**Background**

Spraying contractors treat small and steep fields that a tractor can't enter. They need the bare airframe of a folding six-rotor spraying drone, with its liquid tank. We are a specialist maker, a plastics moulder that also assembles airframes, and we sell through dealers. The dealer adds drive units, pump, flight controller and battery.

**Goals**

- Carry 16 kg of liquid in a 16 L tank with some air space, at up to 38 kg take-off mass. Fill by hand through an opening at least 100 mm clear.
- Carry six drive units, each giving 62 N in hover and 150 N at peak.
- Fold and lock by hand, without tools. Folded with drive units: within 1,250 × 1,100 mm, with the arms held for transport.
- Bare airframe: 6.4 kg. With its battery on, no taller than 750 mm.
- Stand full on a 20° slope and survive a 3 g landing.
- A dealer can exchange one arm with hand keys. The dismantled kit ships in a carton of 900 × 550 × 550 mm.

**Constraints**

- Yearly volume: 4,000.
- Drive unit: 90 mm across. Its clamp takes 55 mm of a 35 mm round tube and is 55 mm across. The rotor axis stands 44 mm beyond the tube's end. Propellers are 762 mm, with at least 50 mm between neighbouring tips.
- Each drive brings 12 AWG leads with an XT90 plug and a throttle lead, and draws 18 A in hover and 60 A at peak.
- Battery: 12S, 44.4 V, 6 kg, up to 120 mm tall, with a QS10 plug. It supplies 110 A in hover and 370 A for some seconds.
- Liquid outlet: G1/4, for an 8 mm hose.
- Crop chemicals, rain and washing. Controller and power connections must stay dry.
- Our injection moulds can't unscrew a thread, and assembly is by hand.

# The design

**What the loads ask**

Hover is 38 × 9.81 / 6 = 62 N a rotor. Six rotors at 150 N give 900 N, or 2.4 g at full mass. A 3 g landing puts 38 × 9.81 × 3 = 1,118 N on the ground. I add a handling case: 50 N at the end of an unlocked arm.

**Decisions**

1. **Rotor circle: 824 mm radius.** With six arms, neighbouring rotors stand one radius apart. The propellers need 762 + 50 = 812 mm; 824 leaves 62 mm between tips. The tubes therefore end at 780 mm.

2. **Arms fold sideways, all the same way.** With the arms 556 mm up, folding them down would leave the rotor axes 556 − 435 = 121 mm above the ground, in mud and stubble, and a hard landing would try to open each joint. An upright pivot opens under neither thrust nor landing. It stands 389 mm out, which splits the reach almost evenly, and 27 mm beside the arm's centre line, so the leads keep a straight way through. At 112.5° a folded tube passes its neighbour's hinge by 12 mm, and a 55 mm drive clamp still clears by 2 mm. The folded rotors stand at a radius of 504 mm.

3. **A threaded sleeve locks each hinge.** Thrust bends the hinge by 150 × (824 − 389) = 65 N m. A simple side latch, which only stops the swing, would leave that moment to the pivot's knuckle. I estimate a 49 MPa peak there at the 19.6 N m handling load, so about 160 MPa in flight, against some 110 MPa for damp filled nylon. Instead the inner half has a half-round tongue, the outer half lies in it, and a sleeve screws over both. Its cone wedges them together. The 6 mm lead on a 49 mm thread climbs at only 2.2°, so at rest it holds by friction; if rotor vibration loosens it in the test, it needs a catch. The sleeve can advance 2.3 mm further to take up scatter and wear.

4. **Clips hold the folded arms.** Each swings from one hinge and snaps over the next arm's tube, 56 to 68 mm from its end, just clear of the drive clamp.

5. **Two kinds of tube.** The outer tube is bought carbon, 35 × 32 mm, to suit the drive clamp: 150 × (824 − 465) = 54 N m over 1,268 mm³ is 42 MPa. The inner arm is an eight-sided aluminium extrusion, 40 mm across flats with a 1.1 mm wall, because flats stop it turning in the body without a cross bolt. Bending is 96 N m at the clamp, or 69 MPa. At the 12 mm hose holes inside the hinge it is at most 79 MPa on the net section, against a yield of about 170 MPa.

6. **One moulded body, one moulded clamp over all six roots.** Two plates with spacers would leave the electronics open to spray and need separate arm blocks. A body with closed arm sockets would need a long side core for each arm. I leave the channels open on top and lay one ribbed ring over them. Four M4 screws stand beside each arm. The inner two seat the ring on steel limiters; the outer two squeeze the arm into its cradles. At peak thrust the outer pair holds about 1.2 kN, or 0.6 kN a screw. An arm comes out once its stop screw is removed and its four root screws are slackened.

7. **Tank low, battery on it, electronics above.** A 120 mm battery on the canopy would make the frame 772 mm tall. On the tank's deck it fits under the body, with 164 mm from plate to keel, and the frame stays at 652 mm. The filler sits ahead of the body, where a can reaches it. The tank is rotation-moulded HDPE, 2.2 mm thick. A wall forms round each mould pin, so the bolt holes and insert pockets don't open the tank.

8. **Splayed legs carry the tank directly.** Four 20 × 18 mm carbon tubes lean 21° to a 614 mm track, and the tank hangs from clamps on them. The front pair takes about 65 % of the load, so a 3 g landing puts 363 N on a leg. With 165 mm of offset at the socket's mouth that is at most 60 N m, or 220 MPa in the tube, with both skids down, and up to twice that on one.

9. **Power meets on one board.** A 140 mm board in the body's well has an XT90 socket for each arm, rated at 45 A lasting and 90 A peak. The battery plug, rated at 180 A and 400 A for 30 s, sits on a rear leg and is the only switch. Its 4 AWG leads lose about 110² × 0.0008 = 10 W a metre. Pump and controller get 5 A fused taps, which aren't in the model yet. The drive rail has no fuse, since one blowing would drop the aircraft.

10. **Spray is shut out at the body's large openings.** Foam seals the canopy, rubber collars the arm mouths, and a slit foam bung each arm's root, because the hinge's bore lies open when folded. Small holes drain the well and the arm channels. The battery plug's mouth points 21° upward and would catch rain, so a silicone cap shuts it when the battery is off. A boot of the same shape covers the lead ends behind the panel.

**How each family is made**

- Body, clamp, hinges, sleeves, clips and leg fittings: injection-moulded PA6-GF30. Bores that must fit a round tube are cut to size afterwards, since a core pin needs draft.
- Sleeves and caps: moulded plain, then threaded on a lathe. The tank's necks have outside threads, which a split mould frees; they are welded on.
- Canopy and camera blank: moulded ASA. Caps, strainer and hose rings: moulded polypropylene.
- Inner arms and skids: sawn, drilled and anodised. Battery plate: laser-cut aluminium.
- Controller plate: routed laminate. Foam and silicone seals: die-cut.
- Battery plug's boot and cap: silicone from one mould; the boot's two lead holes are punched.
- Bought: carbon tubes, connectors, terminals, lugs, inserts, rivets, grommets, hose elbow and screws.

**Assembly and service**

1. Press the inserts into the body; fit window, camera blank, plugs and board.
2. Press the pivot bushes into each inner hinge half, then glue and rivet it to its arm. Bond and pin each carbon tube in its outer half. Bolt the halves together; add sleeve, hose rings, collar, bung and clip.
3. Slide in the arms, plug in the controller's harness, lay on the clamp, fit the stop screws and tighten the inner root screws to 2 N m. Turn the outer ones until the arm no longer rocks, then a third of a turn.
4. Screw on the leg sockets, then clamp in the legs with their skids. Leave the tank brackets loose.
5. Bring the battery lugs up through the floor, bolt them down and close the split grommets. Push the boot, threaded on the leads before their lugs were crimped and squeezed through the panel's window after them, over the plug's back; seal it round the leads with neutral-cure silicone and press on the cap.
6. Bolt the finished tank to the brackets, then clamp these to the legs.
7. Fit controller plate, gasket and canopy.
8. With canopy and controller plate off again, the dealer draws the drive leads through the arms. Each arm slides out for this, and its leads need 53 mm of slack for folding.

**Check against the brief**

- Payload and tank: volume met by estimate, 16 L with about 18.4 L to the brim, to be measured; strength not shown. The tank's belt also bears the battery, (16 + 6) × 9.81 × 3 = 647 N in a 3 g landing; its strength and creep have to be worked out.
- Filler opening: met, 115 mm inside the strainer's rim.
- Thrust: carbon tube met, 42 MPa against several hundred; aluminium arm not shown, as the edges of its rivet and hose holes see up to about 3 × 53 = 159 MPa against 170, so its fatigue must be worked out and its wall thickened if need be; root missed. The locked hinge is to be tested, and so is the root once it is put right: there I estimate 109 MPa at a corner of the clamp, which leaves no margin on damp nylon, and 17 mm of rise at the rotor. That corner must be thickened and rounded until the sum shows at most 110 / 1.5 = 73 MPa, by the factor usual for aircraft; this adds some mass.
- Folding and locking by hand: met in layout, though the arms have to fold together; sleeve torque to be tested.
- Folded size: met, 1,098 × 968 mm over the drive units, not counting propeller blades.
- Transport hold: to be tested; about 38 N a clip.
- Mass: missed, about 7.3 kg against 6.4 kg. The moulded body and clamp are the price of few pieces. The walls and ribs of the nylon pieces must be thinned where they carry little, for the missing 0.9 kg and what the clamp's corner and the joined plugs' boot add; if they can't give it, would the buyer accept a little over 7.3 kg, which leaves barely 38 − 16 − 6 − 7.3 = 8.7 kg for drive units, pump and controller?
- Height: met, 652 mm.
- Slope: met against tipping. Even with all the mass at arm height, (294 − 23) / 556 gives 26°. Not sliding takes a grip of tan 20° = 0.36, to be tested on wet grass.
- 3 g landing: to be tested, above all the leg sockets. First the legs' 440 MPa on one skid must be set against the tube maker's strength, and the wall thickened if it falls short.
- Arm exchange: met, with hand keys once canopy and controller plate are off.
- Carton: the longest piece is an arm of 691 mm; packing to be tried.
- Propellers: met, 62 mm between tips.
- Drive clamp: it fits, but folded it has only 1 mm to the clip and 2 mm to the neighbour's hinge; to be tested with real tolerances.
- Drive and battery current: met by connector ratings; board heating to be tested.
- Battery height: met, 164 mm of room, which leaves 44 mm over the battery for the 11 mm leads.
- Outlet: met, G1/4.
- Dry electronics: to be tested inside the body; missed at the battery plug, which stands in the open on its leg. The boot and the cap cover its lead ends and its empty mouth, but with a battery on, the joined plugs lie bare in front of the panel. A second boot, on the battery's leads, must enclose them; its length and fit have to be worked out on the battery's own plug. Both boots and the cap have to be tested under spray.
- Crop chemicals: to be tested, above all on the nylon pieces and the polycarbonate window.
- Yearly volume: 4,000 frames need 24,000 sleeves and 8,000 caps threaded; the lathe time is still to be reckoned.

A trade-off I accept: the full aircraft's centre of mass lies about 23 mm forward, or 16 mm with battery and pump set rearward. The outer root screws are set by angle, not torque, and their squeeze should fall by about half as the nylon settles; this stays open until I know whether the rest holds the arm at peak thrust, and when to retighten. The battery plug's cap is loose and can get lost; it needs a strap, which the model lacks.

The model below still has the thin clamp corner and the excess mass, and lacks the boot for the joined plugs, the cap's strap and the fused taps. I don't release it for flight until the clamp, the plug and the taps are put right and the sums and tests above are passed; the mass also needs its saving or the buyer's answer before moulds are ordered.

design.py (build123d, millimetres) builds the pieces and their assembly, and ends with product, the parts list, where each made piece names the folder of its shop programs. Its other words: bodies: what moves as one, the first standing still; joins: how the copies of a body hold; joints: a tree, each at 0 in the pose drawn; holds_by: the pair that keeps a setting, or hand, or load; stops: copies that meet at the end of a range; cables: drawn only; order: each copy with the way it comes from, and how far; show: about six seconds of the product at work; comes_out: pulls right out; slings: cloth or cord fast to two bodies; bends: pressed aside as the other moves; carries: the load of its use; yearly: how many are made in a year; spec: the ratings, loads, sizes and flows of such a product; tools: tool points with their payload. Part 1 of 3:

FILE: design.py
"""Folding six-arm airframe for crop spraying, with a 16 L tank; sold without drive units, pump or controller."""

import functools
from math import atan, copysign, cos, degrees, radians, sin, sqrt, tan

from build123d import *


# Layout. The nose and the filler point to -Y; arm 1 lies along +X.
ARMS = 6
ARM_Z = 556  # arm centre lines above the floor
ARM_TIP, ROTOR_R = 780, 824  # the tube's end, and the axis of the buyer's drive unit
HINGE_X, PIVOT_Y = 389, 27
FOLD = 112.5  # a folded tube passes 12 mm from its neighbour's tongue, so a drive unit's clamp may be 55 across
DRAFT, FINE_DRAFT, LEAD_IN = 1, 0.6, 0.6
M3_HOLE, M4_HOLE = 3.4, 4.5
M3_CLOSE, M4_CLOSE = 3.2, 4.1
M3_INSERT, M4_INSERT, M4_BOSS = 3.9, 5.6, 10.4  # holes and boss for heat-set inserts

# Centre body; heights from the arm centre lines
RIM_QUARTER = [(57, -198), (133, -154), (158, -70), (200, -35)]
BODY_WALL, RIM_LEDGE = 2, 3
RIM_Z, LIP_Z, FLOOR_Z, KEEL_Z = 31, 36, -36, -52
KEEL_CHAMFER, POD_HALF = 14, 28
WELL_R, WELL_TOP = 88, 15
CHANNEL_HALF, CRADLE_TOP = 26.5, -9  # open channels under one clamp in place of six slanted side cores
POSTS, POST_TOP = (104, 175), 19  # a pair at each station, beside the arm
CLAMP_GAP = 0.8  # the outer posts end this much lower, so that their screws draw the clamp down on the arm itself
KEEL_BOSSES = (115, 168)
POD_RIBS = (115, 141.5, 168)
CRADLES = (93, POSTS[0], 189)  # the last lies outboard of the saddles, which so press the arm into all three
RIB_ROOT, TALL_RIB_ROOT = 1.7, 2.4
VENT_W, VENT_PITCH, ARM_VENTS, NOSE_VENTS = 4.6, 7.2, 7, 10
CAMERA_Z, CAMERA_SCREW_X = 8, 39
CAMERA_PORT_D, CAMERA_SEAL_D, CAMERA_SEAL_T, CAMERA_SEAL_GAP = 12, 20, 2, 1.3
WINDOW = [(-10, -2), (10, -2), (15, 22), (-15, 22)]
SERVICE_HOLE, DRAIN_D, WELL_DRAIN_Y = 12, 2.5, 78
GROMMET_HOLE, GROMMET_SLIT, GROMMET_GRIP = 25, 0.2, 0.2  # the bare hole passes a lug on its lead
PUMP_HOLE, PUMP_HOLE_R, PUMP_ANGLE = 16, 82, 150  # clear of the board's edge, and passes an XT30 plug

# Canopy: a spine, two wings a side and a base, each a spherical crown (height at the rim, height at the centre)
CROWN_R = 205
SPINE, FRONT_WING, REAR_WING, CANOPY_BASE = (51, 96), (50, 89), (49, 80), (48, 74)
CANOPY_WALL, SKIRT_DRAFT, BEVEL = 2, 4, 38
SPINE_EDGE = ((56, -100), (56, 100))
FRONT_WING_EDGES = (((130, -150), (131, -30)), ((131, -34), (68, 7)))
REAR_WING_EDGE = ((126, -150), (135, 33))
REAR_WING_STEPS = (((135, 33), (112, 55)), ((112, 55), (92, 165)))
CANOPY_SCREW_R, CANOPY_SEAT_Z, CANOPY_WELL_D, CANOPY_BOSS_D = 187, 51.5, 7.4, 9.2
CANOPY_FLOAT = 0.6  # each screw has a radial slot under its head, and this much each way for the shrinkage
BROW_HALF, BROW_H, BROW_T = 19, 5, 1.2  # over the tail window
GASKET_T, GASKET_SQUEEZE = 3, 1  # closed-cell foam; the canopy stops on the root clamp

# Root clamp and controller plate
CLAMP_T, CLAMP_FOOT, CLAMP_TOP, CLAMP_SEAT = 2, 10, 38, 23.5
CLAMP_RIB, CLAMP_RIB_OFFSET, CLAMP_EDGE = 2.2, 8.2, 10.2  # a rib on each side of the screws
FINGER_HALF, FINGER_RIB_Y, SPOKE_W, SPRUE_DIMPLE = 16, 12, 10, 5
SPOKE_NOTCH_D = 7  # on both sides of a spoke, so that a drive's plug lifts out with its leads
SPIGOT_L, SPIGOT_PLAY, SPIGOT_WALL = 4, 0.8, 1.7  # on the inner posts only; 0.4 % of their circle
LIMITER_D, LIMITER_BORE, INSERT_HEAD_D, INSERT_HEAD_T = 7, 5.2, 8, 1  # an outer screw floats by 0.3 % of its circle
ARM_NIP = 0.14  # cradle and saddles squeeze an arm's height by this, half each, with its outer screws a third of a turn past snug
RING_RELIEF = 0.4  # the inner screws stand on limiters, at 2 N m, so the seat between them is this much higher, for the largest arm
STOP_SCREW_X, STOP_SCREW_Z, STOP_HOLE = 122, 28.4, 3.6
PLATE_SCREW_R, PLATE_ANGLES, DECK_T = 40, (0, 120, 240), 1.5

# Distribution board and leads
BOARD_D, BOARD_T, BOARD_Z = 140, 2.4, -26
BOARD_POSTS = [(32, 30), (58, 90), (58, 150), (58, 210), (58, 270), (32, 330)]  # radius and angle
POWER_R, SIGNAL_R, PIN_HOLE, PIN_PITCH = 50, 61, 3.8, 10.9  # XT90 and JST XH sockets
POWER_L, POWER_W, POWER_BASE, POWER_H, POWER_SHROUD, POWER_CONTACT = 20.8, 10.2, 10, 21, 1.1, 4.5  # XT90
HEADER_Y = -42
TERMINAL_R, TERMINAL_ANGLES, TERMINAL_W, TERMINAL_H = 54, (30, -30), 21, 8  # plus, minus
TERMINAL_ROWS, TERMINAL_PITCH, TERMINAL_HOLE, TERMINAL_BORE = 8, 2.54, 1.5, 6.4
LUG_REACH, LUG_T, LUG_DROP, LUG_TILT = 22, 3, 15, 50  # tilted so, a lug passes its hole and the board's edge
WIRE_12AWG, WIRE_4AWG, WIRE_PUMP, WIRE_SIGNAL = 4.5, 11, 6, 2.5
BUNG_T, BUNG_GRIP, BUNG_SLIT, LEAD_R, LEAD_ANGLES = 12, 1.5, 1.5, 6, (150, 30, 270)  # plus, minus, throttle

# Inner arm: an eight-sided extrusion
ARM_AF, ARM_WALL, ARM_CORNER, ARM_ROOT = 40, 1.1, 4, 88.6
COLLAR_D, COLLAR_FROM, COLLAR_TO, COLLAR_RIBS, COLLAR_GRIP = 57, 196, 218, 48, 1.2
INNER_RING_X, OUTER_RING_X = 281, 573
RING_W, RING_T, HOSE_D, HOOK_MOUTH = 5.6, 1.5, 8, 6.4
RING_BORE = 0.982  # of its tube's size; the rings are black polypropylene, which doesn't swell in the spray

# Folding hinge; lengths from the pivot, outboard positive
SOCKET_MOUTH, SOCKET_FLOOR, SOCKET_AF, SOCKET_RIM = -77, -11, 46, (3.5, 0.7)
LAND_W, LAND_Y, LAND_PLAY, GLUE_LINE = 3, 4.2, 0.05, 0.1
RIVETS_X, RIVET_D, RIVET_GRIP, PLUG_X = (-60, -25.5), 4, 5, -42.5
FLANGE_BACK, FLANGE_FRONT, FLANGE_SIDE = -9, 5, -26
LUG_IN, LUG_OUT = 21, 29
LUG = [(4.5, 4), (7, 16), (7, 36), (-22, 37), (-24, 24), (-8.5, 4)]
LUG_POCKETS = [[(-7, 29.5), (-2.5, 34), (-19.5, 34.4), (-20.5, 29)], [(-7, 27), (-20.7, 26.5), (-16, 19), (-6.5, 24)],
               [(-5.5, 22), (-14.5, 17), (-8.5, 11.5), (-3, 19.7)], [(-0.5, 19.8), (-5.5, 12), (3.4, 12), (4.4, 21.5)],
               [(-6.6, 2.2), (2.6, 2.2), (3, 10), (-7.4, 10)]]
LUG_RIBS, LUG_RIB_TOP = (-8.3, -13.3, -18.3), 26  # from lug to lug
CABLE_BORE = 36
HALF_R, HALF_END, TUBE_SEAT = 20.8, 76, 9
TONGUE_R, TONGUE_EDGE, TONGUE_END = 24, 7.5, 56
CONE_FROM, CONE_END_R, TAKE_UP = 44, 22.7, 2.3  # the sleeve can screw on by this much, to take up scatter and wear
LEAD, THREAD_R, THREAD_TIP, THREAD_FLANK, THREAD_START, THREAD_TURNS = 6, 25.4, 1.5, 15, 11.5, 3
THREAD_PLAY, RELIEF_DEPTH, WEDGE_GRIP = 0.2, 0.25, 0.02
BUSH_SEAT, BUSH_D, BUSH_FLANGE_D, BUSH_FLANGE_T, BUSH_L, PIVOT_BORE = 8, 8.05, 10, 1, 8.3, 5.1  # knurled, in a reamed seat
KNUCKLE_R, KNUCKLE_HALF, KNUCKLE_HEEL, KNUCKLE_BLEND = 5.4, 20.6, -3, 2
KNUCKLE_CORES, KNUCKLE_CORE_END = [(2.5, 20.7, 2.5), (3.5, 20, 8), (4.5, 19.5, 14.5), (3, 13.4, 15.5)], 4  # diameter, y, z
GUSSET_T, GUSSET_TO = 3, 54
TUBE_D, TUBE_BORE = 35, 32
PIN_X, PIN_D, PIN_DEPTH = 68, 3, 6
SLEEVE_FROM, SLEEVE_GRIP, SLEEVE_NOSE, SLEEVE_TO = 9.5, 47, 66, 73
SLEEVE_R, SLEEVE_NOSE_R, SLEEVE_FLUTES = 28.5, 24.2, 30
SLEEVE_TRAVEL = 63
SLEEVE_RELIEF = (30, 39)  # sleeve and caps are threaded on the lathe, for want of an unscrewing core

# Transport clip
CLIP_X, CLIP_Y, CLIP_T = -3, -38, 12
CLIP_GAP, CLIP_HALF, CLIP_WAIST, CLIP_WEB = 10, 22, 14, 5.6
MOUNT_T, MOUNT_SCREW_X, MOUNT_SCREW_Z = 3.5, -2.2, 19
CLIP_SHOULDER, CLIP_HIP, CLIP_WALL, CLIP_RIB = 14, 32, 1.2, 1
WAVE_T, WAVE_GAP = 0.5, 0.6  # a wave washer in the fork, set by the bolt's lock nut, keeps the clip where it is put
JAW_T, JAW_FLARE, JAW_LIP = 2.8, 13, 64  # the jaws end at this angle, and spring 1.4 each over the tube
CLIP_SWING = FOLD + 30
SEAT_ANGLE = radians(FOLD - 60)  # the neighbour's folded tube, in this arm's frame
FOLDED_OFFSET = HINGE_X * sin(radians(FOLD)) + PIVOT_Y * (1 - cos(radians(FOLD)))  # from the frame's centre to a folded tube
CLIP_REACH = FOLDED_OFFSET - (HINGE_X + CLIP_X) * sin(SEAT_ANGLE) + CLIP_Y * cos(SEAT_ANGLE)

# Landing gear; stations are measured up the leg from the skid's centre line
TRACK, LEG_Y, SPLAY = 614, 76, 21
LEG_D, LEG_BORE, LEG_FOOT, LEG_TOP = 20, 18, 12, 525
LEG_SEAT, LEG_SHOULDER_D = 20.1, 17.6
SKID_D, SKID_SEAT, SKID_WALL, SKID_L = 18, 18.2, 1, 582
FOOT_D, FOOT_L, FOOT_FROM, FOOT_GRIP = 45, 200, 99, 1.5
SKID_Z = FOOT_D / 2
CLAMP_R, EAR_X, EAR_R, EAR_HALF, SLIT = 13, 16.5, 4.6, 5.4, 1.8
PAD_S = (ARM_Z + FLOOR_Z - SKID_Z) / cos(radians(SPLAY))
PAD_X = TRACK / 2 - PAD_S * sin(radians(SPLAY))
LEG_SOCKET_L, LEG_FLANGE_T, SOCKET_SLIT, SOCKET_EARS = 73, 4, 33, (-66, -48)
LEG_FLANGE = [(-27, -16), (26, -24), (26.3, 0), (26, 24), (-27, 16), (-27.2, 0)]
LEG_SCREWS = [(-21, -10), (-21, 10), (19.5, -18), (19.5, 18)]
TEE_TOP, TEE_HALF, TEE_R, TEE_EAR, TEE_SLIT = 44, 19, 12, 38, 22
BRACKET_S, BRACKET_L, BRACKET_EARS, BRACKET_FLOOR, BRACKET_GAP = 277, 34, (7, 27), 3.2, 9
LEG_RING_S = 394
HOLDER_S, HOLDER_L, HOLDER_WEB, HOLDER_RIM, PLUG_OFFSET, PLUG_RISE = 442, 16, 3, 6, 47, 40
PLUG_W, PLUG_H, PLUG_BACK, PLUG_SCREWS, PLUG_POLES = 34, 17, 22, 44, 16  # QS10
PLUG_NOSE, COVER_T, COVER_L, COVER_GRIP, COVER_PLAY = 14, 2, 10, 0.6, 0.4  # the plug's boot and cap; silicone fills the play round the leads

# Tank: 16 L and an air space. Outlines are right halves, a corner as (x, y, radius).
TANK_WALL, TANK_EDGE_R = 2.2, 6
SUMP_Z, BELT_LOW, BELT_TOP, DECK_Z, SHOULDER_Z = 176, 250, 276, 337, 356
TANK_UPPER = [(165, [(96, -380, 88), (112, -268, 20), (230, -156, 0), (230, 146, 0), (152, 184, 20)]),
              (390, [(79, -360, 72), (80, -190, 20), (230, -48, 0), (230, 74, 0), (130, 146, 20)])]
TANK_LOWER = [(165, [(44, -162, 20), (58, -144, 20), (230, -62, 0), (230, 42, 0), (80, 116, 20)]),
              (390, [(118, -450, 110), (135, -304, 20), (230, -244, 0), (230, 204, 0), (196, 220, 20)])]
TANK_SECTION = [(78, SUMP_Z, 16), (168, BELT_LOW, 8), (201, BELT_LOW, 9), (198, BELT_TOP, 9), (171, BELT_TOP, 8), (142, 400, 0)]
DECK_HALF, DECK_FRONT, RECESS_X, RECESS_HALF, RECESS_Z = 118, -164, 130, 58, 296
SHOULDER_NOTCH = [(56, SHOULDER_Z, 10), (44, SHOULDER_Z - 8, 10)]  # over each side recess
TAIL_GROOVE_X, TAIL_GROOVE_W, TAIL_GROOVE_Y, TAIL_GROOVE_Z = 79, 34, 128, 316
TANK_BOLT_X, TANK_BOLT_HOLE = 184, 7.5
TANK_BUSH_D, TANK_BUSH_WALL, TANK_BUSH_NIP, TANK_WASHER_T = 7, 0.9, 0.3, 2
TANK_INSERT_D, TANK_INSERT_L, TAIL_INSERT_X, TAIL_INSERT_Z = 6.5, 9, 47, (284, 320)
SHOULDER_INSERTS = [(x, y) for x in (-131, 131) for y in (-92, 92)]
PLATE_SCREWS, RAMP_FOOT, RAMP_TOP = [(0, -131), (0, 122)], -170, -194
DECK_BEADS, BEAD_HALF, BEAD_W, BEAD_H = (-113, -49, 17, 85), 88, 20, 1.5  # the plate lies on them, with room for straps
PUMP_INSERTS = [(x, y) for x in (-30, 30) for y in (0, 55)]
PLATE_HALF, PLATE_FRONT, PLATE_REAR, PLATE_TAB, PLATE_T = 97, -138, 106, 144, 1.5
PLATE_FLOAT = 3  # a slot under the thumb screw's head gives this much each way for the tank's shrinkage

# Filler and outlet; heights from the tank's skin
NECK_Y, NECK_Z, NECK_TILT, OUTLET_Y = -279, 355, 10, -117
FILLER_R, OUTLET_R, NECK_TOP, NECK_THREAD_H, NECK_THREAD_START, NECK_SHOULDER = 65.5, 26, 35, 1.4, 17.5, 1.8
CAP_FROM, CAP_RELIEF, CAP_ROOF, CAP_TOP, CAP_WALL, CAP_SCALLOPS, CAP_TURNS = 14.5, 27.6, 36.6, 39, 5, 8, 3
NECK_FLANK, WELD_LAND, NECK_FOOT, NECK_SPIGOT = 5, 7, 2.4, 1.6
SEAL_LIP, SEAL_T = 4, 2  # squeezed to 1.6
BUTTON_D, BUTTON_STEM, BUTTON_BOSS, TETHER_W, TETHER_T, TETHER_EYE = 36, 12, 5, 14, 2, 15.4
BUTTON_SLIT, BUTTON_LEG_T, BUTTON_BARB = 1.2, 1.2, 0.4  # the stem ends in four legs, which spring in to pass their barbs
BAND_H, BAND_T, BAND_LUG, BAND_SLOT, BAND_SCREW_Y, BAND_HOLE = 13, 2.4, 3, (36, 5), -77, 4.2
TETHER_PLAY = 0.5  # at each side of its eye, which swings clear of the lugs' flash
STRAINER_FLOOR, STRAINER_FLOOR_R, STRAINER_T = -24, 48, 1.2
OUTLET_THREAD_D, OUTLET_PITCH, OUTLET_BOSS, ELBOW_Z = 13.16, 1.337, 9, 12.5  # G1/4

UPRIGHT = (Align.CENTER, Align.CENTER, Align.MIN)
RIM = [*RIM_QUARTER, *[(x, -y) for x, y in RIM_QUARTER[::-1]], *[(-x, -y) for x, y in RIM_QUARTER],
       *[(-x, y) for x, y in RIM_QUARTER[::-1]]]
ARM_ANGLES = [360 / ARMS * k for k in range(ARMS)]
QUARTERS = [(1, -1), (1, 1), (-1, 1), (-1, -1)]


def turned(points, angle):
    c, s = cos(radians(angle)), sin(radians(angle))
    return [(x * c - y * s, x * s + y * c) for x, y in points]


def polar(radius, angle):
    return radius * cos(radians(angle)), radius * sin(radians(angle))


def inset(points, by):
    """An anticlockwise polygon with every side moved inward."""
    moved = []
    for a, b, c in zip(points[-1:] + points[:-1], points, points[1:] + points[:1]):
        n, m = (Vector(p[1] - q[1], q[0] - p[0]).normalized() for p, q in ((a, b), (b, c)))
        corner = Vector(b) + (n + m) * (by / (1 + n.dot(m)))
        moved.append((corner.X, corner.Y))
    return moved


def octagon(across):
    return [polar(across / 2 / cos(radians(22.5)), 22.5 + 45 * k) for k in range(8)]


def span(x0, x1, y0, y1):
    return [(x0, y0), (x1, y0), (x1, y1), (x0, y1)]


def strip(a, b, width):
    n = Vector(a[1] - b[1], b[0] - a[0]).normalized() * (width / 2)
    return [(a[0] - n.X, a[1] - n.Y), (b[0] - n.X, b[1] - n.Y), (b[0] + n.X, b[1] + n.Y), (a[0] + n.X, a[1] + n.Y)]


def outline(points, radius=0):
    """A polygon sketch, with rounded corners if a radius is given."""
    area = sum(a[0] * b[1] - b[0] * a[1] for a, b in zip(points, points[1:] + points[:1]))
    face = Face(Wire.make_polygon(points if area > 0 else points[::-1]))
    return face.fillet_2d(radius, face.vertices()) if radius else face


def disc(d, x=0, y=0):
    return Face(Wire.make_circle(d / 2, Plane((x, y, 0))))


def drafted(sketch, plane, amount, taper=DRAFT, both=False):
    """A sketch (or a polygon) on a plane, extruded either way with draft."""
    face = outline(sketch) if isinstance(sketch, list) else sketch.face()
    solid = Solid.extrude_taper(face, (0, 0, abs(amount)), taper) if taper else Solid.extrude(face, (0, 0, abs(amount)))
    under = solid.mirror(Plane.XY)
    return plane * (solid.fuse(under) if both else solid if amount > 0 else under)


def lathed(*profile):
    """A profile of radii and heights, revolved about Z."""
    with BuildPart() as part:
        with BuildSketch(Plane.XZ):
            Polygon(*profile, align=None)
        revolve(axis=Axis.Z)
    return part.part


def level(z):
    return Plane.XY.offset(z)


def station(x):
    return Plane.YZ.offset(x)


def ridge(root_r, tip_r, tip_w, start, turns, flank=THREAD_FLANK):
    """Turns of a right-hand trapezoidal thread about Z; the first begins on +X at the height start."""
    root_w = tip_w + 2 * (tip_r - root_r) * tan(radians(flank))
    section = Plane.XZ * outline([(root_r, -root_w / 2), (tip_r, -tip_w / 2), (tip_r, tip_w / 2), (root_r, root_w / 2)])
    turn = Solid.sweep(section, Edge.make_helix(LEAD, LEAD, tip_r), is_frenet=True)
    return [Pos(0, 0, start + LEAD * k) * turn for k in range(turns)]


def cored(d, x, y, z, depth):
    """A moulded hole from the height z, which narrows by half a degree."""
    return drafted(disc(d, x, y), level(z), depth, 0.5)


def lead_in(d, plane, inward):
    """The chamfer at the mouth of a bore that runs with (1) or against (-1) the plane's normal."""
    return drafted(disc(d + 2 * LEAD_IN), plane, inward * (LEAD_IN + 0.4), 45)


def wall_at(z):
    """How far the body's outer wall lies inside the rim at a height."""
    return RIM_LEDGE + (RIM_Z - z) * tan(radians(DRAFT))


# Centre body and what it carries

BOARD_SCREWS = [polar(*post) for post in BOARD_POSTS]
LEAD_HOLES = [polar(TERMINAL_R + LUG_REACH, angle) for angle in TERMINAL_ANGLES]
PUMP_WAY = polar(PUMP_HOLE_R, PUMP_ANGLE)
ARM_SEAT = [(y - copysign(ARM_NIP / 2, y), z) for y, z in octagon(ARM_AF)]  # grips the arm's four slants
ARM_POSTS = [(x, s * CHANNEL_HALF) for x in POSTS for s in (-1, 1)]
ARM_POST_TOPS = [POST_TOP - CLAMP_GAP * (x == POSTS[1]) for x, _ in ARM_POSTS]
ROOT_POSTS = [(x, y, top) for angle in ARM_ANGLES for (x, y), top in zip(turned(ARM_POSTS, angle), ARM_POST_TOPS)]
RING_POSTS = [post for angle in ARM_ANGLES for post in turned(ARM_POSTS[:2], angle)]
OUTER_POSTS = [post for angle in ARM_ANGLES for post in turned(ARM_POSTS[2:], angle)]
LEG_BOSSES = [(sx * (PAD_X + x), sy * (LEG_Y + y)) for sx, sy in QUARTERS for x, y in LEG_SCREWS]
NOSE_FACE = Plane(origin=(0, RIM_QUARTER[0][1] + wall_at(0), 0), x_dir=(1, 0, 0), z_dir=(0, -cos(radians(DRAFT)), -sin(radians(DRAFT))))


def keel_frustum(top, bottom, z0, z1):
    return Solid.make_loft([Pos(0, 0, z) * Wire.make_polygon(inset(RIM, by)) for z, by in ((z0, top), (z1, bottom))], ruled=True)


def pod_outlines():
    """The four ribbed keels: one under each side arm, and one each under the front and the rear pair."""
    flank = turned([(WELL_R, POD_HALF), (230, POD_HALF)], -60)
    corner = WELL_R / cos(radians(30))
    front = [(0, -corner), *flank, (0, -280), *[(-x, y) for x, y in flank[::-1]]][::-1]
    side = span(WELL_R + 8, 230, -POD_HALF, POD_HALF)
    return [turned(pod, angle) for pod in (front, side) for angle in (0, 180)]


def body_ports():
    """The openings in the outer wall, by the way that their side cores leave."""
    rim_r = RIM_QUARTER[-1][0]
    ports = {"+X": [], "-X": [], "+Y": [], "-Y": []}
    for angle in ARM_ANGLES:
        way = {0: "+X", 180: "-X"}.get(angle, "+Y" if angle < 180 else "-Y")
        pull = Vector(*{"+X": (1, 0), "-X": (-1, 0), "+Y": (0, 1), "-Y": (0, -1)}[way])
        slant = -pull.rotate(Axis.Z, -angle).Y * 5.2  # a core that leaves askew needs a wider hole, hidden by the collar
        hole = [(y + slant * (y * slant > 0), z) for y, z in octagon(ARM_AF + 0.6)]
        ports[way].append(Solid.extrude(Rot(0, 0, angle) * (station(rim_r - 6.8) * outline(hole)), pull * 150))
    front = Plane.XZ.offset(-NOSE_FACE.origin.Y - 3)
    ports["-Y"] += [drafted(disc(d, x, CAMERA_Z), front, 100, 0)
                    for d, x in ((CAMERA_PORT_D, 0), (M3_HOLE, -CAMERA_SCREW_X), (M3_HOLE, CAMERA_SCREW_X))]
    ports["+Y"].append(Rot(0, 0, 180) * drafted(outline(inset(WINDOW, 2), 1.5), front, 100, 0))
    return ports


@functools.cache
def make_body(sprue_hole=True):
    """One moulding: a ribbed underside with blind grilles, six drained arm channels, and a drained well for the board."""
    floor_top, keel, low = FLOOR_Z + BODY_WALL, FLOOR_Z - KEEL_Z, wall_at(FLOOR_Z)
    pods = pod_outlines()
    with BuildPart() as keels:
        add(keel_frustum(low, low + KEEL_CHAMFER, FLOOR_Z, KEEL_Z))
        add(Compound([drafted(pod, level(FLOOR_Z), -keel, 2) for pod in pods]), mode=Mode.INTERSECT)
    with BuildPart() as hollows:  # the keels' pockets, less their ribs and bosses
        add(drafted(inset(RIM, low + KEEL_CHAMFER + BODY_WALL), level(KEEL_Z), keel, FINE_DRAFT))
        add(Compound([drafted(inset(pod, 2.2), level(KEEL_Z), keel, FINE_DRAFT) for pod in pods]), mode=Mode.INTERSECT)
        edge = POD_HALF - 1.2
        under_arm = [strip((WELL_R - 2, y), (195, y), RIB_ROOT) for y in (-10.5, 10.5)]
        under_arm += [strip((x, -POD_HALF), (x, POD_HALF), RIB_ROOT) for x in POD_RIBS]
        ribs = [turned(rib, angle) for rib in under_arm for angle in ARM_ANGLES]
        nose = [strip((0, -WELL_R), (0, -195), RIB_ROOT)]
        for side in (1, -1):
            nose.append(strip(*[(side * x, y) for x, y in turned([(WELL_R - 2, -edge), (195, -edge)], -60)], RIB_ROOT))
        nose += [strip((-x, y), (x, y), RIB_ROOT) for x, y in turned([(x, -edge) for x in POD_RIBS], -60)]
        ribs += [turned(rib, angle) for rib in nose for angle in (0, 180)]
        bosses = [disc(11, *polar(x, angle)) for x in KEEL_BOSSES for angle in ARM_ANGLES]
        add([drafted(rib, level(FLOOR_Z), -keel, FINE_DRAFT) for rib in ribs + bosses], mode=Mode.SUBTRACT)
    with BuildPart() as trench:  # cores out the chamfer beside the nose vents
        add(keel_frustum(low + 2.7, low + 12.6, FLOOR_Z, FLOOR_Z - 11.5))
        add(drafted(inset(RIM, low + 2.3), level(floor_top), -BODY_WALL, 11.3))
        add(drafted(inset(RIM, low + 14), level(KEEL_Z), 20, DRAFT), mode=Mode.SUBTRACT)
        corner = [(37, -215), (37, -170), *turned([(170, -27.5), (215, -27.5)], -60)]
        add(Compound([drafted([(sx * x, sy * y) for x, y in corner], level(floor_top), -keel) for sx, sy in QUARTERS]), mode=Mode.INTERSECT)
    with BuildPart() as channel:  # one arm's channel: side walls, cradles and screw posts
        add([drafted(strip((WELL_R - 0.5, y), (205, y), TALL_RIB_ROOT), level(floor_top), WELL_TOP - floor_top, 0.5)
             for y in (-CHANNEL_HALF, CHANNEL_HALF)])
        add([drafted(strip((x, -CHANNEL_HALF), (x, CHANNEL_HALF), 2), level(floor_top), CRADLE_TOP - floor_top, FINE_DRAFT)
             for x in CRADLES])
        with Locations(*ARM_POSTS):
            add(drafted(octagon(M4_BOSS + 1), level(floor_top), WELL_TOP - floor_top, 0.5))
        add([drafted(disc(M4_BOSS + 0.1, x, y), level(WELL_TOP), top - WELL_TOP) for (x, y), top in zip(ARM_POSTS, ARM_POST_TOPS)])
        add(drafted(ARM_SEAT, station(WELL_R + 1), 120, 0), mode=Mode.SUBTRACT)
    with BuildPart() as inside:
        well = [polar(WELL_R / cos(radians(30)), 30 + angle) for angle in ARM_ANGLES]
        add(drafted(inset(well, -0.8), level(floor_top), WELL_TOP - floor_top, 0.5))
        add(drafted(inset(well, 1.2), level(WELL_TOP), floor_top - WELL_TOP, 0.5), mode=Mode.SUBTRACT)
        add([Rot(0, 0, angle) * drafted(outline([(-12, -12), (12, -12), (14, 30), (-14, 30)], 4), station(WELL_R - 5), 8, 0)
             for angle in ARM_ANGLES], mode=Mode.SUBTRACT)
        with PolarLocations(0, ARMS):
            add(channel.part)
        braces = [strip((-x, sy * y), (x, sy * y), 2) for x, y in turned([(150, -CHANNEL_HALF)], -60) for sy in (1, -1)]
        for sx, sy in QUARTERS:  # ribs that carry the leg's bosses
            inner, outer = PAD_X + LEG_SCREWS[0][0], PAD_X + LEG_SCREWS[2][0]
            for x, far in ((inner, inner * tan(radians(60)) - 2 * CHANNEL_HALF), (outer, LEG_Y + LEG_SCREWS[3][1])):
                braces.append(strip((sx * x, sy * CHANNEL_HALF), (sx * x, sy * far), 2))
            for (x0, y0), (x1, y1) in zip(LEG_SCREWS[:2], LEG_SCREWS[2:]):
                braces.append(strip((sx * (PAD_X + x0), sy * (LEG_Y + y0)), (sx * (PAD_X + x1), sy * (LEG_Y + y1)), 2))
        add([drafted(brace, level(floor_top), 22, FINE_DRAFT) for brace in braces])
        add([drafted(disc(M4_BOSS + 0.3, x, y), level(floor_top), 9) for x, y in LEG_BOSSES])
        add([drafted(disc(8, x, y), level(floor_top), BOARD_Z - floor_top) for x, y in BOARD_SCREWS])
        add(drafted(inset(RIM, RIM_LEDGE + 1), level(RIM_Z), FLOOR_Z - RIM_Z), mode=Mode.INTERSECT)
    with BuildPart() as body:
        add(drafted(inset(RIM, RIM_LEDGE), level(RIM_Z), FLOOR_Z - RIM_Z))
        add(drafted(RIM, level(RIM_Z), -2, 0))
        add(drafted(inset(RIM, RIM_LEDGE + 0.2), level(RIM_Z), LIP_Z - RIM_Z))
        add(keels.part)
        add(drafted(inset(RIM, RIM_LEDGE + BODY_WALL - 0.1), level(LIP_Z), floor_top - LIP_Z), mode=Mode.SUBTRACT)
        add(trench.part, mode=Mode.SUBTRACT)
        add(hollows.part, mode=Mode.SUBTRACT)
        add(inside.part)
        vents = [(angle, RIM_QUARTER[-1][0], ARM_VENTS) for angle in ARM_ANGLES] + [(angle, -RIM_QUARTER[0][1], NOSE_VENTS)
                                                                                    for angle in (90, 270)]
        for angle, face, count in vents:
            slots = [strip((face - low - KEEL_CHAMFER, y), (face + 2, y), VENT_W)
                     for y in (VENT_PITCH * (k - (count - 1) / 2) for k in range(count))]
            add([drafted(turned(slot, angle), level(KEEL_Z), keel - 0.5) for slot in slots], mode=Mode.SUBTRACT)
        add([port for ports in body_ports().values() for port in ports], mode=Mode.SUBTRACT)
        holes = [cored(7.4, *polar(x, angle), KEEL_Z, keel) for x in KEEL_BOSSES for angle in ARM_ANGLES]
        drains = [*[polar(KEEL_BOSSES[0], angle) for angle in ARM_ANGLES], (0, WELL_DRAIN_Y), (0, -WELL_DRAIN_Y)]
        holes += [drafted(disc(DRAIN_D, x, y), level(FLOOR_Z), BODY_WALL, 0) for x, y in drains]
        holes += [cored(M4_INSERT, x, y, top, floor_top + 2 - top) for x, y, top in ROOT_POSTS]
        holes += [cored(M4_INSERT, x, y, FLOOR_Z, 9.5) for x, y in LEG_BOSSES]
        holes += [cored(M3_INSERT, x, y, BOARD_Z, -8) for x, y in BOARD_SCREWS]
        holes += [drafted(disc(GROMMET_HOLE, x, y), level(FLOOR_Z), BODY_WALL, 0) for x, y in LEAD_HOLES]
        holes += [drafted(disc(PUMP_HOLE, *PUMP_WAY), level(FLOOR_Z), BODY_WALL, 0)]
        holes += [drafted(disc(SERVICE_HOLE), level(FLOOR_Z), BODY_WALL, 0)] * sprue_hole
        add(holes, mode=Mode.SUBTRACT)
    return body.part


def crown(heights, under):
    """A terrace's sphere, or the one that lies a wall's depth under it."""
    rim, apex = heights
    radius = (CROWN_R**2 + (apex - rim) ** 2) / (2 * (apex - rim))
    return Solid.make_sphere(radius - under, Plane((0, 0, apex - radius), x_dir=(0, 0, -1), z_dir=(0, 1, 0)))


def bevel(heights, edge, side, under):
    """The cone that falls away from a terrace's edge, on the right (1) or on the left (-1)."""
    rim, apex = heights
    radius = (CROWN_R**2 + (apex - rim) ** 2) / (2 * (apex - rim))
    (x0, y0), (x1, y1) = edge
    out = Vector(y1 - y0, x0 - x1).normalized()
    reach, slope = out.dot(Vector(x0, y0)), tan(radians(BEVEL))
    at_edge = sqrt(radius**2 - reach**2) - under / cos(radians(BEVEL))
    out = Vector(side * out.X, out.Y)
    base = Plane(Vector(0, 0, apex - radius) - out * 240, x_dir=(0, 0, -1), z_dir=out)
    return Solid.make_cone(at_edge + (240 + reach) * slope, at_edge - (240 - reach) * slope, 480, base)


@functools.cache
def canopy_form(under, foot):
    """The canopy's solid form, at a depth under its skin, down to the height foot."""
    seat = RIM_Z + GASKET_T - GASKET_SQUEEZE
    skirt = drafted(outline(inset(RIM, under - (seat - foot) * tan(radians(SKIRT_DRAFT))), 9 - under), level(foot), 75, SKIRT_DRAFT)
    blank = Solid.make_box(440, 440, 90, Plane((-220, -220, 20)))
    spine, front, rear, base = (blank & crown(heights, under) for heights in (SPINE, FRONT_WING, REAR_WING, CANOPY_BASE))
    for side in (1, -1):
        spine &= bevel(SPINE, SPINE_EDGE, side, under)
        for edge in FRONT_WING_EDGES:
            front &= bevel(FRONT_WING, edge, side, under)
        rear &= bevel(REAR_WING, REAR_WING_EDGE, side, under)
        rear -= blank.cut(*[bevel(REAR_WING, edge, side, under) for edge in REAR_WING_STEPS])
    return (base + rear + front + spine) & skirt


@functools.cache
def make_canopy():
    seat = RIM_Z + GASKET_T - GASKET_SQUEEZE
    screws = [polar(CANOPY_SCREW_R, angle) for angle in ARM_ANGLES]
    with BuildPart() as room:
        add(canopy_form(CANOPY_WALL, seat - 1))
        add([drafted(disc(CANOPY_BOSS_D, x, y), level(60), CLAMP_TOP - 60) for x, y in screws], mode=Mode.SUBTRACT)
    with BuildPart() as canopy:
        add(canopy_form(0, seat))
        tail = -RIM_QUARTER[0][1]
        add(drafted(span(-BROW_HALF, BROW_HALF, tail - CANOPY_WALL, tail + BROW_T), level(seat), BROW_H))
        add(room.part, mode=Mode.SUBTRACT)
        add([drafted(disc(CANOPY_WELL_D, x, y), level(CANOPY_SEAT_Z + 12), -12, DRAFT) for x, y in screws], mode=Mode.SUBTRACT)
        with BuildSketch(level(seat)):
            with PolarLocations(CANOPY_SCREW_R, ARMS):
                SlotCenterToCenter(2 * CANOPY_FLOAT, M3_HOLE + 0.3)
        extrude(amount=25, taper=0.5, mode=Mode.SUBTRACT)
    return canopy.part


def make_canopy_gasket():
    with BuildPart() as gasket:
        with BuildSketch():
            add(outline(RIM, 2))
            add(outline(inset(RIM, RIM_LEDGE + 0.1)), mode=Mode.SUBTRACT)
        extrude(amount=GASKET_T)
    return gasket.part


def make_camera_blank():
    with BuildPart() as blank:
        with BuildSketch():
            RectangleRounded(104, 30, 9)
        extrude(amount=5, taper=12)
        with BuildSketch():
            RectangleRounded(98.5, 24.5, 6.5)
            with GridLocations(2 * CAMERA_SCREW_X, 0, 2, 1):
                Circle(5.4, mode=Mode.SUBTRACT)
            SlotOverall(32, CAMERA_SEAL_D, mode=Mode.SUBTRACT)
        extrude(amount=2.8, mode=Mode.SUBTRACT)
        with BuildSketch():
            SlotOverall(33, CAMERA_SEAL_D + 1)
        extrude(amount=CAMERA_SEAL_GAP, mode=Mode.SUBTRACT)
        with BuildSketch(level(5)):
            SlotOverall(26, 9)
            with GridLocations(2 * CAMERA_SCREW_X, 0, 2, 1):
                Circle(3.4)
        extrude(amount=-2.5, mode=Mode.SUBTRACT)
        with GridLocations(2 * CAMERA_SCREW_X, 0, 2, 1):
            Hole(M3_HOLE / 2)
    return blank.part


def make_camera_seal():
    """Self-adhesive foam, which shuts the camera lead's port behind the blank."""
    with BuildPart() as ring:
        with BuildSketch():
            Circle(CAMERA_SEAL_D / 2)
            Circle(CAMERA_PORT_D / 2, mode=Mode.SUBTRACT)
        extrude(amount=CAMERA_SEAL_T)
    return ring.part


def make_tail_window():
    """For the controller's status lamp."""
    with BuildPart() as window:
        extrude(outline(WINDOW, 3), amount=1.5, taper=10)
        extrude(outline(inset(WINDOW, 2.3), 1.5), amount=-1.5)
    return window.part


def ring_seats():
    """The room for each arm under the root clamp, inboard of the beam that squeezes it."""
    seat = drafted(ARM_SEAT, station(WELL_R), POSTS[1] - CLAMP_EDGE - WELL_R, 0)
    return [Rot(0, 0, angle) * Pos(0, 0, RING_RELIEF) * seat for angle in ARM_ANGLES]


def make_root_clamp(sprue_hole=True):
    """One ribbed moulding, whose six fingers squeeze the arms into their cradles. Its ring is the body's top chord, located on the
    inner posts and screwed down there on steel limiters, and its spokes carry the controller plate."""
    deck, rise = ARM_AF / 2, CLAMP_TOP - ARM_AF / 2
    inner, outer = POSTS
    reach, spigot = CHANNEL_HALF + CLAMP_EDGE - 1, M4_BOSS + SPIGOT_PLAY
    with BuildPart() as finger:  # over one arm
        with BuildSketch(level(deck)):
            add(outline(span(inner, outer, -FINGER_HALF, FINGER_HALF)))
            add(outline(span(outer - CLAMP_EDGE, outer + CLAMP_EDGE, -reach, reach), 3))
            fillet([v for v in vertices() if abs(abs(v.Y) - FINGER_HALF) < 0.1 and v.X > inner + 1], 6)
            add(outline(span(0, CANOPY_SCREW_R, -SPOKE_W / 2, SPOKE_W / 2)))
            add(disc(SPOKE_W, CANOPY_SCREW_R, 0))
            add([disc(SPOKE_NOTCH_D, POWER_R, s * PIN_PITCH / 2) for s in (1, -1)], mode=Mode.SUBTRACT)
        extrude(amount=CLAMP_T)
        ribs = [strip((outer + s * CLAMP_RIB_OFFSET, 3 - reach), (outer + s * CLAMP_RIB_OFFSET, reach - 3), CLAMP_RIB) for s in (1, -1)]
        add([drafted(rib, level(deck), rise, FINE_DRAFT) for rib in ribs])
        add(drafted(strip((0, 0), (inner - CLAMP_RIB_OFFSET, 0), RIB_ROOT), level(deck), rise, FINE_DRAFT))
        add([drafted(strip((inner - CLAMP_RIB_OFFSET, y), (outer + CLAMP_RIB_OFFSET, y), RIB_ROOT), level(deck), rise / 2 + CLAMP_T, FINE_DRAFT)
             for y in (-FINGER_RIB_Y, FINGER_RIB_Y)])
        saddles = [x + s * CLAMP_RIB_OFFSET for x in POSTS for s in (-1, 1)]
        add([drafted(strip((x, -deck - 0.4), (x, deck + 0.4), RIB_ROOT), level(deck), CLAMP_FOOT - deck, FINE_DRAFT) for x in saddles])
        add([drafted(disc(spigot + 2 * SPIGOT_WALL, x, y), level(deck), -SPIGOT_L) for x, y in ARM_POSTS[:2]])
        add([drafted(disc(2 * CLAMP_RIB_OFFSET - 1, x, y), level(deck), CLAMP_SEAT - deck) for x, y in ARM_POSTS])
        add([drafted(disc(8.2, x, 0), level(deck), z - deck) for x, z in ((STOP_SCREW_X, STOP_SCREW_Z), (CANOPY_SCREW_R, CLAMP_TOP))])
        add(drafted(ARM_SEAT, station(WELL_R), 110, 0), mode=Mode.SUBTRACT)
    with BuildPart() as clamp:
        with BuildSketch(level(deck)):
            add(outline(inset(RING_POSTS, -CLAMP_EDGE)))
            add(outline(inset(RING_POSTS, CLAMP_EDGE)), mode=Mode.SUBTRACT)
        extrude(amount=CLAMP_T)
        for by in (-CLAMP_RIB_OFFSET, CLAMP_RIB_OFFSET):
            add(drafted(inset(RING_POSTS, by - CLAMP_RIB / 2), level(deck), rise, FINE_DRAFT)
                - drafted(inset(RING_POSTS, by + CLAMP_RIB / 2), level(deck), rise, -FINE_DRAFT))
        with PolarLocations(0, ARMS):
            add(finger.part)
        add(ring_seats(), mode=Mode.SUBTRACT)
        seats = [polar(PLATE_SCREW_R, angle) for angle in PLATE_ANGLES]
        add([drafted(disc(8.2, x, y), level(deck), rise) for x, y in seats])
        seats += [polar(CANOPY_SCREW_R, angle) for angle in ARM_ANGLES]
        holes = [cored(M3_INSERT, x, y, CLAMP_TOP, CLAMP_T - rise) for x, y in seats]
        holes += [cored(M3_INSERT, *polar(STOP_SCREW_X, angle), STOP_SCREW_Z, deck - STOP_SCREW_Z) for angle in ARM_ANGLES]
        holes += [cored(LIMITER_D, x, y, CLAMP_SEAT, deck - CLAMP_SEAT) for x, y in RING_POSTS]
        holes += [cored(LIMITER_BORE, x, y, CLAMP_SEAT, deck - CLAMP_SEAT) for x, y in OUTER_POSTS]
        holes += [drafted(disc(spigot, x, y), level(deck), -SPIGOT_L, -DRAFT) for x, y in RING_POSTS]
        holes += [drafted(disc(SPRUE_DIMPLE), level(deck), 1.4, 59)] * sprue_hole
        add(holes, mode=Mode.SUBTRACT)
        add([lead_in(spigot - 0.2, Plane((x, y, deck - SPIGOT_L)), 1) for x, y in RING_POSTS], mode=Mode.SUBTRACT)
    return clamp.part


def make_controller_plate():
    """Carries the buyer's flight controller, and lies on the root clamp's six spokes."""
    with BuildPart() as plate:
        with BuildSketch():
            RegularPolygon(PLATE_SCREW_R + 12, ARMS)
            fillet(vertices(), 10)
            with Locations(*[polar(PLATE_SCREW_R, angle) for angle in PLATE_ANGLES]):
                Circle(M3_HOLE / 2, mode=Mode.SUBTRACT)
            with GridLocations(0, 74, 1, 2):  # for a strap
                SlotOverall(22, 5, mode=Mode.SUBTRACT)
        extrude(amount=DECK_T)
    return plate.part


def terminal_pins():
    """The two outer rings of a square grid of press-fit pins."""
    steps = [k - (TERMINAL_ROWS - 1) / 2 for k in range(TERMINAL_ROWS)]
    return [(i * TERMINAL_PITCH, j * TERMINAL_PITCH) for i in steps for j in steps if max(abs(i), abs(j)) > steps[-3]]


def make_board():
    with BuildPart() as board:
        with BuildSketch():
            Circle(BOARD_D / 2)
            with Locations(*BOARD_SCREWS):
                Circle(M3_CLOSE / 2, mode=Mode.SUBTRACT)
            with Locations(*[pin for angle in TERMINAL_ANGLES for pin in turned([(TERMINAL_R + x, y) for x, y in terminal_pins()], angle)]):
                Circle(TERMINAL_HOLE / 2, mode=Mode.SUBTRACT)
            with Locations(*[polar(TERMINAL_R, angle) for angle in TERMINAL_ANGLES]):
                Circle(TERMINAL_BORE / 2, mode=Mode.SUBTRACT)
            with Locations(*[pin for angle in ARM_ANGLES for pin in turned([(POWER_R, -PIN_PITCH / 2), (POWER_R, PIN_PITCH / 2)], angle)]):
                Circle(PIN_HOLE / 2, mode=Mode.SUBTRACT)
        extrude(amount=BOARD_T)
    return board.part


# Arms. The inner arm's pieces stand in the arm's frame, the hinge's pieces in the pivot's.

SIDES = (0, 90, 180, 270)
ALONG_ARM = Plane.YZ  # local Z runs outboard, local X toward the pivot


def make_inner_arm():
    skin, bore = octagon(ARM_AF), octagon(ARM_AF - 2 * ARM_WALL)
    with BuildPart() as arm:
        with BuildSketch(station(ARM_ROOT)):
            add(outline(skin, ARM_CORNER))
            add(outline(bore, ARM_CORNER - ARM_WALL), mode=Mode.SUBTRACT)
        extrude(amount=HINGE_X + SOCKET_FLOOR - ARM_ROOT)
        with Locations((STOP_SCREW_X, 0, ARM_AF / 2)):  # for the screw that keeps it from sliding out, where it bends little
            Hole(STOP_HOLE / 2, 2 * ARM_WALL)
        with Locations((HINGE_X + PLUG_X, 0)):
            Hole(SERVICE_HOLE / 2)
        with Locations(*[Pos(HINGE_X + x, 0) * Rot(angle, 0, 0) for x in RIVETS_X for angle in SIDES[:2]]):
            Hole((RIVET_D + 0.1) / 2)
    return arm.part


def make_bung():
    """Closed-cell foam that shuts the arm's root against spray. It pulls out by hand."""
    with BuildPart() as bung:
        add(drafted(outline(octagon(ARM_AF - 2 * ARM_WALL + BUNG_GRIP), ARM_CORNER), Plane.XY, BUNG_T))
        for angle, d in zip(LEAD_ANGLES, (WIRE_12AWG, WIRE_12AWG, WIRE_SIGNAL)):
            with Locations(polar(LEAD_R, angle)):
                Hole(d / 2)
            add(drafted(strip(polar(LEAD_R, angle), polar(ARM_AF, angle), BUNG_SLIT), Plane.XY, BUNG_T, 0), mode=Mode.SUBTRACT)
    return bung.part


def make_root_collar():
    length = COLLAR_TO - COLLAR_FROM
    with BuildPart() as collar:
        Cylinder(COLLAR_D / 2, length, align=UPRIGHT)
        fillet(collar.edges().sort_by(Axis.Z)[-1], 2.5)
        with BuildSketch(level(5)):
            with PolarLocations(COLLAR_D / 2, COLLAR_RIBS):
                Rectangle(1.8, 1.7)
        extrude(amount=length, mode=Mode.SUBTRACT)
        add(drafted(disc(COLLAR_D - 5), Plane.XY, length - 3.5), mode=Mode.SUBTRACT)
        extrude(outline(octagon(ARM_AF - COLLAR_GRIP), ARM_CORNER), amount=length, mode=Mode.SUBTRACT)
    return collar.part

def hose_ring(seat, skin, reach):
    """A band round a tube, with a hook under it that the 8 mm hose snaps into."""
    centre, jaw = -reach - RING_T - 13, HOOK_MOUTH / 2
    mouth = [(jaw, centre), (jaw, centre - 2.9), (jaw + 1.5, centre - 5.5)]
    with BuildPart() as ring:
        with BuildSketch():
            add(skin)
            with Locations((0, -reach - 5.5)):
                Rectangle(3, 10)
            with Locations((0, centre)):
                Circle(HOSE_D / 2 + RING_T)
                Circle(HOSE_D / 2, mode=Mode.SUBTRACT)
            add([seat, outline(mouth + [(-x, y) for x, y in mouth[::-1]])], mode=Mode.SUBTRACT)
        extrude(amount=RING_W / 2, both=True)
        chamfer([edge for side in ring.faces().filter_by(Plane.XY) for edge in side.inner_wires()[0].edges()], LEAD_IN)
    return ring.part


def make_inner_ring():
    across = ARM_AF * RING_BORE
    return hose_ring(outline(octagon(across), ARM_CORNER), outline(octagon(across + 2 * RING_T), ARM_CORNER + RING_T), ARM_AF / 2)


def make_outer_ring():
    return hose_ring(disc(TUBE_D * RING_BORE), disc(TUBE_D * RING_BORE + 2 * RING_T), TUBE_D / 2)


def make_leg_ring():
    return hose_ring(disc(LEG_D * RING_BORE), disc(LEG_D * RING_BORE + 2 * RING_T), LEG_D / 2)


def hinge_thread(root_r):
    """The tongue's thread, continued on the pivot's side."""
    turns = ridge(root_r, THREAD_R, THREAD_TIP, THREAD_START - LEAD / 2, THREAD_TURNS + 1)
    return [ALONG_ARM * Rot(0, 0, 180) * turn for turn in turns]


def socket_bore():
    """Drafted, but for a pair of parallel lands under each row of rivets, which centre the arm."""
    depth, top = SOCKET_FLOOR - SOCKET_MOUTH, ARM_AF / 2 + LAND_PLAY
    flare = depth * tan(radians(0.5))
    mouth = lambda more: outline(octagon(ARM_AF + 0.4 + 2 * more), ARM_CORNER + more)
    land = [(SOCKET_MOUTH, top + 1.4), (SOCKET_MOUTH + 4, top), (SOCKET_FLOOR + 1, top), (SOCKET_FLOOR + 1, top + 1.4)]
    with BuildPart() as bore:
        add(drafted(mouth(flare), station(SOCKET_MOUTH), depth, 0.5))
        add([Rot(angle, 0, 0) * drafted(land, Plane.XZ.offset(s * LAND_Y), LAND_W / 2, 0, both=True) for angle in SIDES for s in (1, -1)],
            mode=Mode.SUBTRACT)
        add(drafted(mouth(flare + LEAD_IN), station(SOCKET_MOUTH), 2 * LEAD_IN, 45))
    return bore.part


def fork_gap(back):
    return drafted(span(back, 90, -LUG_IN - 0.4, LUG_IN + 0.4), Plane.XZ.offset(-45), 45 - TONGUE_EDGE, FINE_DRAFT)


def hinge_relief():
    """The room for the outer half: between the lugs, and in the tongue."""
    lean = tan(radians(FINE_DRAFT))
    cradle = drafted(disc(2 * HALF_R + 0.1), station(0), 80, 0) + drafted(span(0, 80, -HALF_R - 0.25, HALF_R + 0.25),
                                                                          Plane.XZ.offset(-TONGUE_EDGE), TONGUE_EDGE, 1.6)
    return fork_gap(-6.6) + cradle.split(Plane((FLANGE_FRONT - 0.6, 0, 0), z_dir=(1, lean, 0)), Keep.TOP)


def flange_pockets():
    """Cored from the clip's side, round the two screw bosses."""
    x0, x1 = FLANGE_BACK + 2.4, FLANGE_FRONT - 2.8
    side = Plane.XZ.offset(-FLANGE_SIDE)
    with BuildPart() as pockets:
        for z0, z1 in ((1, MOUNT_SCREW_Z / 2 - 1), (MOUNT_SCREW_Z / 2 + 1, MOUNT_SCREW_Z - 0.9), (MOUNT_SCREW_Z + 0.9, LUG_OUT - 2.4)):
            add([drafted(span(x0, x1, s * z0, s * z1), side, FLANGE_SIDE, FINE_DRAFT) for s in (1, -1)])
        add(drafted(disc(CABLE_BORE + 5.4), station(-20), 40, 0), mode=Mode.SUBTRACT)
        add([drafted(disc(6.2, MOUNT_SCREW_X, s * MOUNT_SCREW_Z), Plane.XZ, -FLANGE_SIDE, FINE_DRAFT) for s in (1, -1)], mode=Mode.SUBTRACT)
        add([drafted(disc(2.5, MOUNT_SCREW_X, s * MOUNT_SCREW_Z), side, -15, 0) for s in (1, -1)])
    return pockets.part


@functools.cache
def make_inner_hinge(drilled=True):
    """Riveted on the inner arm: a flange, two pocketed lugs, and a threaded tongue that cradles the outer half."""
    crown_y = SOCKET_AF / 2 + 0.15
    with BuildPart() as tongue:
        with BuildSketch():
            Polygon((0, 0), (TONGUE_END + 0.6, 0), (TONGUE_END + 0.4, CONE_END_R - 0.4), (TONGUE_END, CONE_END_R), (CONE_FROM, TONGUE_R),
                    (0, TONGUE_R), align=None)
        revolve(axis=Axis.X)
        add([ALONG_ARM * turn for turn in ridge(TONGUE_R - 0.5, THREAD_R, THREAD_TIP, THREAD_START, THREAD_TURNS)])
        split(bisect_by=Plane.XZ.offset(-TONGUE_EDGE))
    with BuildPart() as hinge:
        for length, proud in ((FLANGE_BACK + 3 - SOCKET_MOUTH, 0), SOCKET_RIM):
            with BuildSketch(station(SOCKET_MOUTH)):
                corners = octagon(SOCKET_AF + 2 * proud)
                Polygon((crown_y + proud, 0), *corners[:4], (-crown_y - proud, 0), *corners[4:], align=None)
                fillet([v for v in vertices() if abs(v.Y) > 1], 6.5 + proud)
            extrude(amount=length)
        add(drafted(span(FLANGE_BACK, FLANGE_FRONT, FLANGE_SIDE - 1, TONGUE_EDGE + 2), Plane.XY, LUG_OUT, FINE_DRAFT, both=True))
        add([drafted(outline(LUG, 4.5), level(s * (LUG_IN - 0.3)), s * (LUG_OUT - LUG_IN + 0.3)) - fork_gap(-30) for s in (1, -1)])
        add([drafted(span(x - 1, x + 1, -LUG_IN - 1, LUG_IN + 1), Plane.XZ.offset(-TONGUE_EDGE), TONGUE_EDGE - LUG_RIB_TOP, FINE_DRAFT)
             for x in LUG_RIBS])
        split(bisect_by=Plane.XZ.offset(-FLANGE_SIDE), keep=Keep.BOTTOM)
        add(tongue.part)
        rivets = [Pos(x, 0) * Rot(angle, 0, 0) for x in RIVETS_X for angle in SIDES]
        add([place * drafted(disc(9), level(ARM_AF / 2 + 1), RIVET_GRIP - ARM_WALL - 1, 8) for place in rivets])
        add(socket_bore(), mode=Mode.SUBTRACT)
        add(drafted(disc(CABLE_BORE + 0.3), station(SOCKET_FLOOR), 17, FINE_DRAFT), mode=Mode.SUBTRACT)
        add(hinge_relief(), mode=Mode.SUBTRACT)
        add(flange_pockets(), mode=Mode.SUBTRACT)
        add([drafted(pocket, level(s * LUG_OUT), -s * 5.4) for pocket in LUG_POCKETS for s in (1, -1)], mode=Mode.SUBTRACT)
        with Locations(*[Pos(x, 0) * Rot(angle, 0, 0) for x in RIVETS_X for angle in SIDES[:1 + drilled]]):
            Hole((RIVET_D + 0.1) / 2)
        with Locations((PLUG_X, 0)):
            Hole(SERVICE_HOLE / 2)
        if drilled:
            with Locations((0, PIVOT_Y)):
                Hole(BUSH_SEAT / 2)
        else:
            add([cored(BUSH_SEAT - 0.4, 0, PIVOT_Y, s * LUG_OUT, -s * BUSH_L) for s in (1, -1)], mode=Mode.SUBTRACT)
    return hinge.part


def tube_socket(bored):
    """The tube's seat: bored parallel down to the drill's cone, or as it leaves its core pin."""
    depth, seat = HALF_END - TUBE_SEAT, TUBE_D + 2 * GLUE_LINE
    with BuildPart() as socket:
        if bored:
            add([drafted(disc(seat), station(TUBE_SEAT), depth, 0), drafted(disc(seat), station(TUBE_SEAT), -2, 59)])
        else:
            add(drafted(disc(TUBE_D - 0.2), station(HALF_END), -depth, 0.5))
        add(lead_in(seat, station(HALF_END), -1))
    return socket.part


def lead_way():
    """The outer half's bore for the leads, flared where they bend round the knuckle."""
    r, mouth, back = TUBE_BORE / 2, FLANGE_FRONT + 0.2, -KNUCKLE_R - 1
    return ALONG_ARM * lathed((0, back), (r + 3, back), (r + 0.9, back + 4), (r + 0.8, mouth), (r, mouth + 2), (r - 0.02, TUBE_SEAT),
                              (0, TUBE_SEAT))


def knuckle_pockets():
    """Cored from behind, between the leads and the pivot."""
    back = -KNUCKLE_R - 1
    return [drafted(disc(d, y, s * z), station(back), KNUCKLE_CORE_END - back, FINE_DRAFT) for d, y, z in KNUCKLE_CORES for s in (1, -1)]


@functools.cache
def make_outer_hinge(drilled=True):
    """Bonded and pinned on the outer tube. Its knuckle is a block as wide as the lugs' gap, with two gussets along the socket;
    it carries the unlocked arm."""
    root, front, edge = FLANGE_FRONT + 0.2, SLEEVE_FROM - TAKE_UP, TONGUE_EDGE + 0.5
    with BuildPart() as fins:  # its share of the thread
        add(hinge_thread(HALF_R - 0.7))
        add(drafted(span(FLANGE_FRONT + 2, THREAD_START + LEAD * (THREAD_TURNS - 0.5), edge + 1, 40), Plane.XY, 30, DRAFT,
                    both=True), mode=Mode.INTERSECT)
    with BuildPart() as wedge:  # faces the tongue's cone, so that the sleeve draws the halves together
        with BuildSketch():
            Polygon((CONE_FROM - 5, HALF_R - 1), (TONGUE_END + 0.6, HALF_R - 1), (TONGUE_END, CONE_END_R), (CONE_FROM, TONGUE_R),
                    align=None)
        revolve(axis=Axis.X)
        add(drafted(span(0, HALF_END, 0, 30), Plane.XY, 1.6, 0, both=True), mode=Mode.INTERSECT)
    with BuildPart() as gussets:  # beside the tongue's edges, inside the sleeve
        with BuildSketch():
            Polygon((root + 0.4, HALF_R - 1), (GUSSET_TO, HALF_R - 1), (SLEEVE_RELIEF[0], TONGUE_R - 0.3), (front + 2, TONGUE_R - 0.3),
                    (root + 0.4, HALF_R + 0.5), align=None)
        revolve(axis=Axis.X)
        add(drafted(span(0, HALF_END, edge - 0.2, edge + GUSSET_T + 0.2), Plane.XY, TONGUE_R, FINE_DRAFT, both=True), mode=Mode.INTERSECT)
    with BuildPart() as blend:  # where the block stands on the socket
        with BuildSketch():
            Polygon((front - 1, HALF_R - 1), (front + 3, HALF_R - 1), (front + 3, HALF_R - 0.4), (front - 0.3, HALF_R - 0.1),
                    (front - 0.3, HALF_R + 2.6), (front - 1, HALF_R + 2.6), align=None)
            fillet(vertices().sort_by_distance((front, HALF_R, 0))[0], KNUCKLE_BLEND)
        revolve(axis=Axis.X)
        add(drafted(span(0, HALF_END, edge + GUSSET_T / 2, 30), Plane.XY, KNUCKLE_HALF - 0.3, 0, both=True), mode=Mode.INTERSECT)
    with BuildPart() as half:
        with BuildSketch():
            Polygon((root, 0), (root, 0.3 - HALF_R), (SLEEVE_RELIEF[0], -HALF_R), (HALF_END - 1, -HALF_R), (HALF_END, 1 - HALF_R),
                    (HALF_END, 0), align=None)
        revolve(axis=Axis.X)
        add([fins.part, wedge.part, gussets.part, blend.part])
        add(drafted(disc(2 * KNUCKLE_R + 0.2, 0, PIVOT_Y), Plane.XY, KNUCKLE_HALF, FINE_DRAFT, both=True))
        block = [(KNUCKLE_HEEL, edge + 0.6), (front, edge + 0.3), (front, PIVOT_Y - 1.5), (3.4, PIVOT_Y + 3.6), (0.4 - KNUCKLE_R, PIVOT_Y),
                 (0.4 - KNUCKLE_R, PIVOT_Y - 12)]
        add(drafted(outline(block, 1), Plane.XY, KNUCKLE_HALF - 0.3, FINE_DRAFT, both=True))
        add([tube_socket(drilled), lead_way(), *knuckle_pockets()], mode=Mode.SUBTRACT)
        with Locations((PIN_X, 0, HALF_R)):
            Hole((PIN_D + 0.1) / 2, PIN_DEPTH)
        if drilled:
            with Locations((0, PIVOT_Y)):
                Hole(PIVOT_BORE / 2)
        else:
            add([cored(PIVOT_BORE - 0.3, 0, PIVOT_Y, s * KNUCKLE_HALF, -s * KNUCKLE_HALF) for s in (1, -1)], mode=Mode.SUBTRACT)
    return half.part
